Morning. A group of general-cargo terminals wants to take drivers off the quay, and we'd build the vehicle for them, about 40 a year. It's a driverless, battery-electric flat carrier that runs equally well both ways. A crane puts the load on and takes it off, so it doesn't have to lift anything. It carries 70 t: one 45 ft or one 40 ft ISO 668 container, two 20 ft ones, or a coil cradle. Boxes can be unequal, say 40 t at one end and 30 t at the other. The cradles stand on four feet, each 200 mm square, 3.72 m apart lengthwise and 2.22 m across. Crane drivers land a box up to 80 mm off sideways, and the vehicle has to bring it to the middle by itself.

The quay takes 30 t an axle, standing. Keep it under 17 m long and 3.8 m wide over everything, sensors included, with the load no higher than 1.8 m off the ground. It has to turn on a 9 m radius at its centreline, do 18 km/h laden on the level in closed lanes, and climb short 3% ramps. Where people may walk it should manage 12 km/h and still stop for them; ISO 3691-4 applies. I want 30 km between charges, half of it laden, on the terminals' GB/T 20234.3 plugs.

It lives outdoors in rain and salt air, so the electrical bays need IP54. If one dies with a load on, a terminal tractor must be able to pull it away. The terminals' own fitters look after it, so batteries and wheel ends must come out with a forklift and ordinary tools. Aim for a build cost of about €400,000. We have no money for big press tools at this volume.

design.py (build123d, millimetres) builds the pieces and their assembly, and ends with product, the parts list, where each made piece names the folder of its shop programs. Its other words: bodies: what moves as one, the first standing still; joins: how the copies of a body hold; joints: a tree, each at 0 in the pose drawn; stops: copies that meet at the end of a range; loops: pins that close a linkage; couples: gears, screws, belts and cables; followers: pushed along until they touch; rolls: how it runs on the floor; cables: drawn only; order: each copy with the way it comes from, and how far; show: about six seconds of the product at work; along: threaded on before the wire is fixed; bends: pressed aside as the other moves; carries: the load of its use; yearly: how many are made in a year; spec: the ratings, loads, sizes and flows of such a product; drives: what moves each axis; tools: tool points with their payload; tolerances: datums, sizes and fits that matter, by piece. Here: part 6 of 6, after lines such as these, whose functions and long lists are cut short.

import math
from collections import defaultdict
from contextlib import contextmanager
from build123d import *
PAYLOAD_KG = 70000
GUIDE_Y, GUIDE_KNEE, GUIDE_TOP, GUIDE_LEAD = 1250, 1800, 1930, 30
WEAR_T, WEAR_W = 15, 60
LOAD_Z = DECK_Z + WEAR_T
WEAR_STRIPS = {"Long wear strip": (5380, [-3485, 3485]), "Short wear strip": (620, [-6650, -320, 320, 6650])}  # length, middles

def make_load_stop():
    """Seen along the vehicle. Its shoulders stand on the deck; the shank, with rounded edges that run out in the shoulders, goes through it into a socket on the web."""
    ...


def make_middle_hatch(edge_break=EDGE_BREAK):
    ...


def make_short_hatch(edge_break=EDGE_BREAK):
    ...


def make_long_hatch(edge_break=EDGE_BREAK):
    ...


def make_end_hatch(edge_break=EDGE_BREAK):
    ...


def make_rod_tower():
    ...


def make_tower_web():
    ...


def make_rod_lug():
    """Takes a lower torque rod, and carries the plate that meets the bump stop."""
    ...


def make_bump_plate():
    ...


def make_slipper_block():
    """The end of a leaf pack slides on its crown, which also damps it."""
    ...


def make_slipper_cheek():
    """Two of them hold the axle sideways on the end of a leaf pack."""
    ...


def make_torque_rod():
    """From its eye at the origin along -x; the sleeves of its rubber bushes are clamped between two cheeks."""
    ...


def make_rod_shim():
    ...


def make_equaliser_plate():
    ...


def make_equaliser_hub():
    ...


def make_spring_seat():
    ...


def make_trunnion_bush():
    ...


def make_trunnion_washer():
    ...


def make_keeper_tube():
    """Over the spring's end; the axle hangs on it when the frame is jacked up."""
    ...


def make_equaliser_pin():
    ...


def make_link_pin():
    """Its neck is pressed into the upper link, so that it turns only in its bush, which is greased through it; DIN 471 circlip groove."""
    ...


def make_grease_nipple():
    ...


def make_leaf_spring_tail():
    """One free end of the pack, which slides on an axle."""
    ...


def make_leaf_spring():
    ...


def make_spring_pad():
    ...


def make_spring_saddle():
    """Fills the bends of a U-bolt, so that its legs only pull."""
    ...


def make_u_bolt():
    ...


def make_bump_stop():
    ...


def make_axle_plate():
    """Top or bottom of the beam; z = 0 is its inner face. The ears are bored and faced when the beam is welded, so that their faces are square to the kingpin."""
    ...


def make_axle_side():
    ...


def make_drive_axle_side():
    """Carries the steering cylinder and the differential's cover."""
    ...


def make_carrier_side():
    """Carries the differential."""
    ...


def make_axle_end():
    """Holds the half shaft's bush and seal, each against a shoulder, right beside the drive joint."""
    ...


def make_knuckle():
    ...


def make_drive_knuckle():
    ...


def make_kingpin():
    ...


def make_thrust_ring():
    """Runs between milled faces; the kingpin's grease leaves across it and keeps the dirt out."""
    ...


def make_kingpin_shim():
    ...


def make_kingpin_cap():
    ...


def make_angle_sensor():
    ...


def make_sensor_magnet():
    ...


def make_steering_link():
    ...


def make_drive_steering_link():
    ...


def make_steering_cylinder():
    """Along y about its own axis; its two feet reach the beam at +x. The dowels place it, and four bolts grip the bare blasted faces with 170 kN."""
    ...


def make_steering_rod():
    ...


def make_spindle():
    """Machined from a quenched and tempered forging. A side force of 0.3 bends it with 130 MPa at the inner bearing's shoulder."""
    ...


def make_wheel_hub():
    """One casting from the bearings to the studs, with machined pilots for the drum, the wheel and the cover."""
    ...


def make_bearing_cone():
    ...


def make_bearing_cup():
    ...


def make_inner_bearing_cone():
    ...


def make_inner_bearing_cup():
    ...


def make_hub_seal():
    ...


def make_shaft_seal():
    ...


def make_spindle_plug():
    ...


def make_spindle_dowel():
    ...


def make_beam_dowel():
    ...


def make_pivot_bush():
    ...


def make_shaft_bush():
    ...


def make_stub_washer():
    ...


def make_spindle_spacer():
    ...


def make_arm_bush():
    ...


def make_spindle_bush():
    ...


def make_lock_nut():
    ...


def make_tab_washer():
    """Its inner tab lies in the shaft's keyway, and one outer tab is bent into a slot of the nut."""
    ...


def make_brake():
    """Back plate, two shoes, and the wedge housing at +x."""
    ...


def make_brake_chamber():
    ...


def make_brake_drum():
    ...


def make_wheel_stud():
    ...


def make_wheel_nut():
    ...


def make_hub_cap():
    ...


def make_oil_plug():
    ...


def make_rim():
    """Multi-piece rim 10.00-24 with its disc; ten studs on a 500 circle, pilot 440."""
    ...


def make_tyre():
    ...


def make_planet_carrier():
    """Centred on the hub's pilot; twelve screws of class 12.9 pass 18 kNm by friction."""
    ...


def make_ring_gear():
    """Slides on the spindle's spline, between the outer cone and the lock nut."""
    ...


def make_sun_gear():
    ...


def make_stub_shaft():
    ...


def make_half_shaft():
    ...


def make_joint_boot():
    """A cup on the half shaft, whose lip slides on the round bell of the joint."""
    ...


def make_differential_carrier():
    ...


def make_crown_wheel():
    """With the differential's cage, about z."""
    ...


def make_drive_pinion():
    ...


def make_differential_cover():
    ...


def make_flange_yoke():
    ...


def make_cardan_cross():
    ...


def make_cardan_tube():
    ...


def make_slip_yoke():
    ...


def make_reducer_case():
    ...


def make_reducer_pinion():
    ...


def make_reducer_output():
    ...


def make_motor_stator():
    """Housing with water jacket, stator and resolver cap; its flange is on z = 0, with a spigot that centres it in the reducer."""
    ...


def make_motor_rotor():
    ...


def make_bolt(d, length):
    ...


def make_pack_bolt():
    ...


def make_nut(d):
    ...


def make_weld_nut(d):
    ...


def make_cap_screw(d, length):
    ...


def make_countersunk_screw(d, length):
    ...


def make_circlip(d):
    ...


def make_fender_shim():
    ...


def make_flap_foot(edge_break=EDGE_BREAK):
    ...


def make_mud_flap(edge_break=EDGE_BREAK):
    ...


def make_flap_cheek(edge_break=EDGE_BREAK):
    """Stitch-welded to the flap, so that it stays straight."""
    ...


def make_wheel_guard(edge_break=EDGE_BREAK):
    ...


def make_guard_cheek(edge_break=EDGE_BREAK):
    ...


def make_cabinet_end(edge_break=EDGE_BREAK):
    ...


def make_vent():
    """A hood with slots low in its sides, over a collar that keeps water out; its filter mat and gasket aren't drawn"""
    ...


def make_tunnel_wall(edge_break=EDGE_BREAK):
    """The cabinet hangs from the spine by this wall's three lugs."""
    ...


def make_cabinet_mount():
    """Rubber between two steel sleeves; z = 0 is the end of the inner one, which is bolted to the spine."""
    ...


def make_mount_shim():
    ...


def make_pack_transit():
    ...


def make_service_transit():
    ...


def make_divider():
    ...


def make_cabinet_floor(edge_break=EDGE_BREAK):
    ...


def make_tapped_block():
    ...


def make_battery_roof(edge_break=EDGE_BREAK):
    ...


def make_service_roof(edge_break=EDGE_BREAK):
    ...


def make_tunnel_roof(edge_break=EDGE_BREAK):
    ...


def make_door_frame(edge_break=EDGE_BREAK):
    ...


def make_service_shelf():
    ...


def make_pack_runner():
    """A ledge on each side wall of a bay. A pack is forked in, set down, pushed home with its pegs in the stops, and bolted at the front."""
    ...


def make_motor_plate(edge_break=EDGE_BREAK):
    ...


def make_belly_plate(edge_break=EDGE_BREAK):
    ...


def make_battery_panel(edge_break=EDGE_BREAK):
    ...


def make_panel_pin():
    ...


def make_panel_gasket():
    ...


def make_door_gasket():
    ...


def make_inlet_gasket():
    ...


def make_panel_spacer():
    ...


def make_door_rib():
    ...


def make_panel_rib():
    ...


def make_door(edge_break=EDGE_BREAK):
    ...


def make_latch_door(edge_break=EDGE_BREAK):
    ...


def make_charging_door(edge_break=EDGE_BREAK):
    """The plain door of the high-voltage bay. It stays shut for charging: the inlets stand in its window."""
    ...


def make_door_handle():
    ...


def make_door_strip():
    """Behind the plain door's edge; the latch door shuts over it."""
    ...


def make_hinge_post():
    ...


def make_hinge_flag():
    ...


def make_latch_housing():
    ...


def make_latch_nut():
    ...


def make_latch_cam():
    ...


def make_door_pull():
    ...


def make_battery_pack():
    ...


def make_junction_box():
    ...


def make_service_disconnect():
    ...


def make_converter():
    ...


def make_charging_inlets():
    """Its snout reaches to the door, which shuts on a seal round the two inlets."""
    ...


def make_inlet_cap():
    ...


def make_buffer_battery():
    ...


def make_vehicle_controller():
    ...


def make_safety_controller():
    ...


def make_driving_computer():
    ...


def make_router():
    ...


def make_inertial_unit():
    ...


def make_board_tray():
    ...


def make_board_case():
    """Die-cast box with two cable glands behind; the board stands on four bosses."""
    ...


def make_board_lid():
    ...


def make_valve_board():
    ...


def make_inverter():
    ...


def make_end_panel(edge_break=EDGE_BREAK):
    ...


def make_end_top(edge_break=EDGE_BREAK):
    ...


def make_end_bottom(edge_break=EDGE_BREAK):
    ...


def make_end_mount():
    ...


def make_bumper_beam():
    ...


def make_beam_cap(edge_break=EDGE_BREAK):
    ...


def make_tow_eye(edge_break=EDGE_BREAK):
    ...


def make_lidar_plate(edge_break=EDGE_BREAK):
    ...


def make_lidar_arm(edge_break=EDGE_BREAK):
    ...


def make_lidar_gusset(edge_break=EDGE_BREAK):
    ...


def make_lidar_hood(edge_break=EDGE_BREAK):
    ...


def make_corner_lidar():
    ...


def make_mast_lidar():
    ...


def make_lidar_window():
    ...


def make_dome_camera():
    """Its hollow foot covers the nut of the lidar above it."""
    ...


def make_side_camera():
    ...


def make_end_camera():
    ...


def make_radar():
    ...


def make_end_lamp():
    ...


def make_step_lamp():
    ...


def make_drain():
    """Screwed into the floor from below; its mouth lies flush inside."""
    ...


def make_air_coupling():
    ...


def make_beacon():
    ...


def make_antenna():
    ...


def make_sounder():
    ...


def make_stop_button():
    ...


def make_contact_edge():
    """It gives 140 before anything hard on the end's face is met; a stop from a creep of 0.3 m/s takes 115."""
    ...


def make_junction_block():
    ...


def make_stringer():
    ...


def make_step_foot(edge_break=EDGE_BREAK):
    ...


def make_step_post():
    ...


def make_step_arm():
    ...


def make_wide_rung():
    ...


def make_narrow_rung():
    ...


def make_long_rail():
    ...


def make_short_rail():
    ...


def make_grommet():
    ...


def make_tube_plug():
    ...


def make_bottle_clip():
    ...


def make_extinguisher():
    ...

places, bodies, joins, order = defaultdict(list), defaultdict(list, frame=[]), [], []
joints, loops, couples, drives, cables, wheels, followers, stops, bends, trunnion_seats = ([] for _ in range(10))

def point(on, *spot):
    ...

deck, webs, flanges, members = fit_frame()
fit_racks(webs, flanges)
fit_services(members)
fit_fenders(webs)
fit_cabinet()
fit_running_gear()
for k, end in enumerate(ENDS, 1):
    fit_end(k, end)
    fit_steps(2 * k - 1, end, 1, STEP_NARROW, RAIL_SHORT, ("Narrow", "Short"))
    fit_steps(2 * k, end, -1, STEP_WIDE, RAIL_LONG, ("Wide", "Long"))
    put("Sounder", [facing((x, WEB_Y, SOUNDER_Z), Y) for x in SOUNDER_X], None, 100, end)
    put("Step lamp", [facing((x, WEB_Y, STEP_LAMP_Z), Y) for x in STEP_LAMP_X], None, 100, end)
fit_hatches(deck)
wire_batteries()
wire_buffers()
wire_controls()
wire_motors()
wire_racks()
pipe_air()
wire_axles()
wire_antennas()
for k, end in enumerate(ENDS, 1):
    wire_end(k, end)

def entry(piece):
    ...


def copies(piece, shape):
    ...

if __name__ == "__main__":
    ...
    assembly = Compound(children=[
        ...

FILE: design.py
        *copies("Nut M12", make_nut(12)),  # Nut M12
        *copies("Fender shim", make_fender_shim()),  # Fender shim
        *copies("Bolt M10x20", make_bolt(10, 20)),  # Bolt M10x20
        *copies("Grommet", make_grommet()),  # Grommet
        *copies("Flap foot", make_flap_foot()),  # Flap foot
        *copies("Flap cheek", make_flap_cheek()),  # Flap cheek
        *copies("Mud flap", make_mud_flap()),  # Mud flap
        *copies("Guard cheek", make_guard_cheek()),  # Guard cheek
        *copies("Wheel guard", make_wheel_guard()),  # Wheel guard
        *copies("Tunnel wall", make_tunnel_wall()),  # Tunnel wall
        *copies("Cabinet end", make_cabinet_end()),  # Cabinet end
        *copies("Motor plate", make_motor_plate()),  # Motor plate
        *copies("Tunnel roof", make_tunnel_roof()),  # Tunnel roof
        *copies("Cabinet floor", make_cabinet_floor()),  # Cabinet floor
        *copies("Tapped block", make_tapped_block()),  # Tapped block
        *copies("Divider", make_divider()),  # Divider
        *copies("Pack runner", make_pack_runner()),  # Pack runner
        *copies("Weld nut M10", make_weld_nut(10)),  # Weld nut M10
        *copies("Service shelf", make_service_shelf()),  # Service shelf
        *copies("Door frame", make_door_frame()),  # Door frame
        *copies("Panel pin", make_panel_pin()),  # Panel pin
        *copies("Battery roof", make_battery_roof()),  # Battery roof
        *copies("Service roof", make_service_roof()),  # Service roof
        *copies("Pack transit", make_pack_transit()),  # Pack transit
        *copies("Service transit", make_service_transit()),  # Service transit
        *copies("Drain", make_drain()),  # Drain
        *copies("Vent", make_vent()),  # Vent
        *copies("Nut M16", make_nut(16)),  # Nut M16
        *copies("Stop button", make_stop_button()),  # Stop button
        *copies("Latch nut", make_latch_nut()),  # Latch nut
        *copies("Reducer case", make_reducer_case()),  # Reducer case
        *copies("Reducer output", make_reducer_output()),  # Reducer output
        *copies("Reducer pinion", make_reducer_pinion()),  # Reducer pinion
        *copies("Motor stator", make_motor_stator()),  # Motor stator
        *copies("Motor rotor", make_motor_rotor()),  # Motor rotor
        *copies("Bolt M16x40", make_bolt(16, 40)),  # Bolt M16x40
        *copies("Bolt M20x40", make_bolt(20, 40)),  # Bolt M20x40
        *copies("Belly plate", make_belly_plate()),  # Belly plate
        *copies("Inverter", make_inverter()),  # Inverter
        *copies("Bolt M10x30", make_bolt(10, 30)),  # Bolt M10x30
        *copies("Nut M10", make_nut(10)),  # Nut M10
        *copies("Bolt M10x25", make_bolt(10, 25)),  # Bolt M10x25
        *copies("Mount shim", make_mount_shim()),  # Mount shim
        *copies("Cabinet mount", make_cabinet_mount()),  # Cabinet mount
        *copies("Bolt M24x100", make_bolt(24, 100)),  # Bolt M24x100
        *copies("Board tray", make_board_tray()),  # Board tray
        *copies("Board case", make_board_case()),  # Board case
        *copies("Cap screw M4x8", make_cap_screw(4, 8)),  # Cap screw M4x8
        *copies("Valve board", make_valve_board()),  # Valve board
        *copies("Cap screw M3x6", make_cap_screw(3, 6)),  # Cap screw M3x6
        *copies("Board lid", make_board_lid()),  # Board lid
        *copies("Cap screw M4x12", make_cap_screw(4, 12)),  # Cap screw M4x12
        *copies("Battery pack", make_battery_pack()),  # Battery pack
        *copies("Pack bolt", make_pack_bolt()),  # Pack bolt
        *copies("Vehicle controller", make_vehicle_controller()),  # Vehicle controller
        *copies("Safety controller", make_safety_controller()),  # Safety controller
        *copies("Driving computer", make_driving_computer()),  # Driving computer
        *copies("Router", make_router()),  # Router
        *copies("Inertial unit", make_inertial_unit()),  # Inertial unit
        *copies("Door gasket", make_door_gasket()),  # Door gasket
        *copies("Door", make_door()),  # Door
        *copies("Charging door", make_charging_door()),  # Charging door
        *copies("Hinge flag", make_hinge_flag()),  # Hinge flag
        *copies("Door rib", make_door_rib()),  # Door rib
        *copies("Door strip", make_door_strip()),  # Door strip
        *copies("Door handle", make_door_handle()),  # Door handle
        *copies("Hinge post", make_hinge_post()),  # Hinge post
        *copies("Cap screw M6x20", make_cap_screw(6, 20)),  # Cap screw M6x20
        *copies("Latch door", make_latch_door()),  # Latch door
        *copies("Latch housing", make_latch_housing()),  # Latch housing
        *copies("Latch cam", make_latch_cam()),  # Latch cam
        *copies("Panel gasket", make_panel_gasket()),  # Panel gasket
        *copies("Battery panel", make_battery_panel()),  # Battery panel
        *copies("Panel rib", make_panel_rib()),  # Panel rib
        *copies("Panel spacer", make_panel_spacer()),  # Panel spacer
        *copies("Door pull", make_door_pull()),  # Door pull
        *copies("Junction box", make_junction_box()),  # Junction box
        *copies("Service disconnect", make_service_disconnect()),  # Service disconnect
        *copies("Converter", make_converter()),  # Converter
        *copies("Charging inlets", make_charging_inlets()),  # Charging inlets
        *copies("Inlet cap", make_inlet_cap()),  # Inlet cap
        *copies("Inlet gasket", make_inlet_gasket()),  # Inlet gasket
        *copies("Buffer battery", make_buffer_battery()),  # Buffer battery
        *copies("Bump stop", make_bump_stop()),  # Bump stop
        *copies("Equaliser pin", make_equaliser_pin()),  # Equaliser pin
        *copies("Equaliser hub", make_equaliser_hub()),  # Equaliser hub
        *copies("Equaliser plate", make_equaliser_plate()),  # Equaliser plate
        *copies("Spring seat", make_spring_seat()),  # Spring seat
        *copies("Trunnion bush", make_trunnion_bush()),  # Trunnion bush
        *copies("Leaf spring", make_leaf_spring()),  # Leaf spring
        *copies("Leaf spring tail", make_leaf_spring_tail()),  # Leaf spring tail
        *copies("Spring pad", make_spring_pad()),  # Spring pad
        *copies("Spring saddle", make_spring_saddle()),  # Spring saddle
        *copies("U-bolt", make_u_bolt()),  # U-bolt
        *copies("Nut M24", make_nut(24)),  # Nut M24
        *copies("Trunnion washer", make_trunnion_washer()),  # Trunnion washer
        *copies("Tab washer", make_tab_washer()),  # Tab washer
        *copies("Lock nut", make_lock_nut()),  # Lock nut
        *copies("Axle plate", make_axle_plate()),  # Axle plate
        *copies("Axle side", make_axle_side()),  # Axle side
        *copies("Axle end", make_axle_end()),  # Axle end
        *copies("Tower web", make_tower_web()),  # Tower web
        *copies("Rod tower", make_rod_tower()),  # Rod tower
        *copies("Rod lug", make_rod_lug()),  # Rod lug
        *copies("Bump plate", make_bump_plate()),  # Bump plate
        *copies("Slipper block", make_slipper_block()),  # Slipper block
        *copies("Slipper cheek", make_slipper_cheek()),  # Slipper cheek
        *copies("Beam dowel", make_beam_dowel()),  # Beam dowel
        *copies("Pivot bush", make_pivot_bush()),  # Pivot bush
        *copies("Nut M20", make_nut(20)),  # Nut M20
        *copies("Knuckle", make_knuckle()),  # Knuckle
        *copies("Arm bush", make_arm_bush()),  # Arm bush
        *copies("Thrust ring", make_thrust_ring()),  # Thrust ring
        *copies("Kingpin shim", make_kingpin_shim()),  # Kingpin shim
        *copies("Kingpin", make_kingpin()),  # Kingpin
        *copies("Sensor magnet", make_sensor_magnet()),  # Sensor magnet
        *copies("Angle sensor", make_angle_sensor()),  # Angle sensor
        *copies("Grease nipple", make_grease_nipple()),  # Grease nipple
        *copies("Kingpin cap", make_kingpin_cap()),  # Kingpin cap
        *copies("Spindle dowel", make_spindle_dowel()),  # Spindle dowel
        *copies("Spindle", make_spindle()),  # Spindle
        *copies("Spindle plug", make_spindle_plug()),  # Spindle plug
        *copies("Brake", make_brake()),  # Brake
        *copies("Brake chamber", make_brake_chamber()),  # Brake chamber
        *copies("Bolt M20x70", make_bolt(20, 70)),  # Bolt M20x70
        *copies("Wheel hub", make_wheel_hub()),  # Wheel hub
        *copies("Inner bearing cup", make_inner_bearing_cup()),  # Inner bearing cup
        *copies("Inner bearing cone", make_inner_bearing_cone()),  # Inner bearing cone
        *copies("Hub seal", make_hub_seal()),  # Hub seal
        *copies("Bearing cup", make_bearing_cup()),  # Bearing cup
        *copies("Bearing cone", make_bearing_cone()),  # Bearing cone
        *copies("Brake drum", make_brake_drum()),  # Brake drum
        *copies("Wheel stud", make_wheel_stud()),  # Wheel stud
        *copies("Spindle spacer", make_spindle_spacer()),  # Spindle spacer
        *copies("Hub cap", make_hub_cap()),  # Hub cap
        *copies("Cap screw M10x110", make_cap_screw(10, 110)),  # Cap screw M10x110
        *copies("Oil plug", make_oil_plug()),  # Oil plug
        *copies("Steering cylinder", make_steering_cylinder()),  # Steering cylinder
        *copies("Steering rod", make_steering_rod()),  # Steering rod
        *copies("Bolt M20x50", make_bolt(20, 50)),  # Bolt M20x50
        *copies("Steering link", make_steering_link()),  # Steering link
        *copies("Link pin", make_link_pin()),  # Link pin
        *copies("Circlip 40", make_circlip(40)),  # Circlip 40
        *copies("Torque rod", make_torque_rod()),  # Torque rod
        *copies("Rod shim", make_rod_shim()),  # Rod shim
        *copies("Bolt M24x180", make_bolt(24, 180)),  # Bolt M24x180
        *copies("Keeper tube", make_keeper_tube()),  # Keeper tube
        *copies("Bolt M20x200", make_bolt(20, 200)),  # Bolt M20x200
        *copies("Drive axle side", make_drive_axle_side()),  # Drive axle side
        *copies("Carrier side", make_carrier_side()),  # Carrier side
        *copies("Differential carrier", make_differential_carrier()),  # Differential carrier
        *copies("Crown wheel", make_crown_wheel()),  # Crown wheel
        *copies("Drive pinion", make_drive_pinion()),  # Drive pinion
        *copies("Differential cover", make_differential_cover()),  # Differential cover
        *copies("Bolt M16x30", make_bolt(16, 30)),  # Bolt M16x30
        *copies("Shaft bush", make_shaft_bush()),  # Shaft bush
        *copies("Shaft seal", make_shaft_seal()),  # Shaft seal
        *copies("Half shaft", make_half_shaft()),  # Half shaft
        *copies("Joint boot", make_joint_boot()),  # Joint boot
        *copies("Drive knuckle", make_drive_knuckle()),  # Drive knuckle
        *copies("Stub shaft", make_stub_shaft()),  # Stub shaft
        *copies("Stub washer", make_stub_washer()),  # Stub washer
        *copies("Spindle bush", make_spindle_bush()),  # Spindle bush
        *copies("Ring gear", make_ring_gear()),  # Ring gear
        *copies("Sun gear", make_sun_gear()),  # Sun gear
        *copies("Planet carrier", make_planet_carrier()),  # Planet carrier
        *copies("Drive steering link", make_drive_steering_link()),  # Drive steering link
        *copies("Rim", make_rim()),  # Rim
        *copies("Tyre", make_tyre()),  # Tyre
        *copies("Wheel nut", make_wheel_nut()),  # Wheel nut
        *copies("Flange yoke", make_flange_yoke()),  # Flange yoke
        *copies("Cardan cross", make_cardan_cross()),  # Cardan cross
        *copies("Cardan tube", make_cardan_tube()),  # Cardan tube
        *copies("Slip yoke", make_slip_yoke()),  # Slip yoke
        *copies("End panel", make_end_panel()),  # End panel
        *copies("End mount", make_end_mount()),  # End mount
        *copies("Weld nut M16", make_weld_nut(16)),  # Weld nut M16
        *copies("End top", make_end_top()),  # End top
        *copies("End bottom", make_end_bottom()),  # End bottom
        *copies("Bumper beam", make_bumper_beam()),  # Bumper beam
        *copies("Beam cap", make_beam_cap()),  # Beam cap
        *copies("Tow eye", make_tow_eye()),  # Tow eye
        *copies("Lidar plate", make_lidar_plate()),  # Lidar plate
        *copies("Lidar arm", make_lidar_arm()),  # Lidar arm
        *copies("Lidar gusset", make_lidar_gusset()),  # Lidar gusset
        *copies("Lidar hood", make_lidar_hood()),  # Lidar hood
        *copies("Mast lidar", make_mast_lidar()),  # Mast lidar
        *copies("Lidar window", make_lidar_window()),  # Lidar window
        *copies("Dome camera", make_dome_camera()),  # Dome camera
        *copies("Bolt M8x20", make_bolt(8, 20)),  # Bolt M8x20
        *copies("Nut M8", make_nut(8)),  # Nut M8
        *copies("Corner lidar", make_corner_lidar()),  # Corner lidar
        *copies("End lamp", make_end_lamp()),  # End lamp
        *copies("Beacon", make_beacon()),  # Beacon
        *copies("Antenna", make_antenna()),  # Antenna
        *copies("Side camera", make_side_camera()),  # Side camera
        *copies("Radar", make_radar()),  # Radar
        *copies("End camera", make_end_camera()),  # End camera
        *copies("Air coupling", make_air_coupling()),  # Air coupling
        *copies("Contact edge", make_contact_edge()),  # Contact edge
        *copies("Junction block", make_junction_block()),  # Junction block
        *copies("Bolt M16x45", make_bolt(16, 45)),  # Bolt M16x45
        *copies("Stringer", make_stringer()),  # Stringer
        *copies("Step foot", make_step_foot()),  # Step foot
        *copies("Step post", make_step_post()),  # Step post
        *copies("Step arm", make_step_arm()),  # Step arm
        *copies("Narrow rung", make_narrow_rung()),  # Narrow rung
        *copies("Short rail", make_short_rail()),  # Short rail
        *copies("Bottle clip", make_bottle_clip()),  # Bottle clip
        *copies("Tube plug", make_tube_plug()),  # Tube plug
        *copies("Extinguisher", make_extinguisher()),  # Extinguisher
        *copies("Wide rung", make_wide_rung()),  # Wide rung
        *copies("Long rail", make_long_rail()),  # Long rail
        *copies("Sounder", make_sounder()),  # Sounder
        *copies("Step lamp", make_step_lamp()),  # Step lamp
        *copies("Middle hatch", make_middle_hatch()),  # Middle hatch
        *copies("Countersunk screw M8x25", make_countersunk_screw(8, 25)),  # Countersunk screw M8x25
        *copies("Short hatch", make_short_hatch()),  # Short hatch
        *copies("Long hatch", make_long_hatch()),  # Long hatch
        *copies("End hatch", make_end_hatch()),  # End hatch
        *copies("Load stop", make_load_stop()),  # Load stop
    ])

product = {
    "name": "Driverless four-axle port carrier",
    "yearly": 40,
    "pieces": {piece: entry(piece) for piece in places},
    "bodies": dict(bodies),
    "joins": joins,
    "joints": joints,
    "loops": loops,
    "couples": couples,
    "followers": followers,
    "stops": stops,
    "bends": bends,
    "drives": drives,
    "tolerances": {"together": [["Knuckle", "Spindle"], ["Drive knuckle", "Spindle"]]},
    "rolls": {"along": [1, 0, 0], "wheels": wheels},
    "tools": [{"on": "Deck-1", "at": [0, 0, LOAD_Z], "payload_kg": PAYLOAD_KG}],
    # Containers stand on the wear strips alone.
    "carries": [{"on": [f"{piece}-{k + 1}" for piece in WEAR_STRIPS for k in range(len(places[piece]))], "newtons": PAYLOAD_KG * 9.81}],
    "cables": cables,
    "order": order,
    "show": [
        {"move": {"roll": 3000}, "seconds": 1.8},
        {"move": {"steer 1a": -27.7, "steer 2a": -21.3, "steer 3a": 19.3, "steer 4a": 32}, "seconds": 1.2},
        {"move": {"steer 1a": -17, "steer 2a": -18.5, "steer 3a": -18.5, "steer 4a": -17}, "seconds": 1.2},
        {"move": {"steer 1a": 0, "steer 2a": 0, "steer 3a": 0, "steer 4a": 0}, "seconds": 0.8},
        {"move": {"roll": 0}, "seconds": 1.8},
    ],
    # The IP number is that of the bays, which are seal-welded, and shut by lip seals, cable transits and filter vents; the tunnel between them is open to the air, and all that stands in it is IP67.
    "spec": {"grams": 24000000, "size": [15250, None, GUIDE_TOP], "volts": 618, "ip": 54,
             "loads": [{"on": f"Bearing pad-{k}", "newtons": PAYLOAD_KG * 9.81 / 4, "way": [0, 0, -1], "at": point(places["Bearing pad"][k - 1], 0, 0, WEAR_T)} for k in (2, 3, 6, 7)]},  # a cradle on the four inner outriggers
}
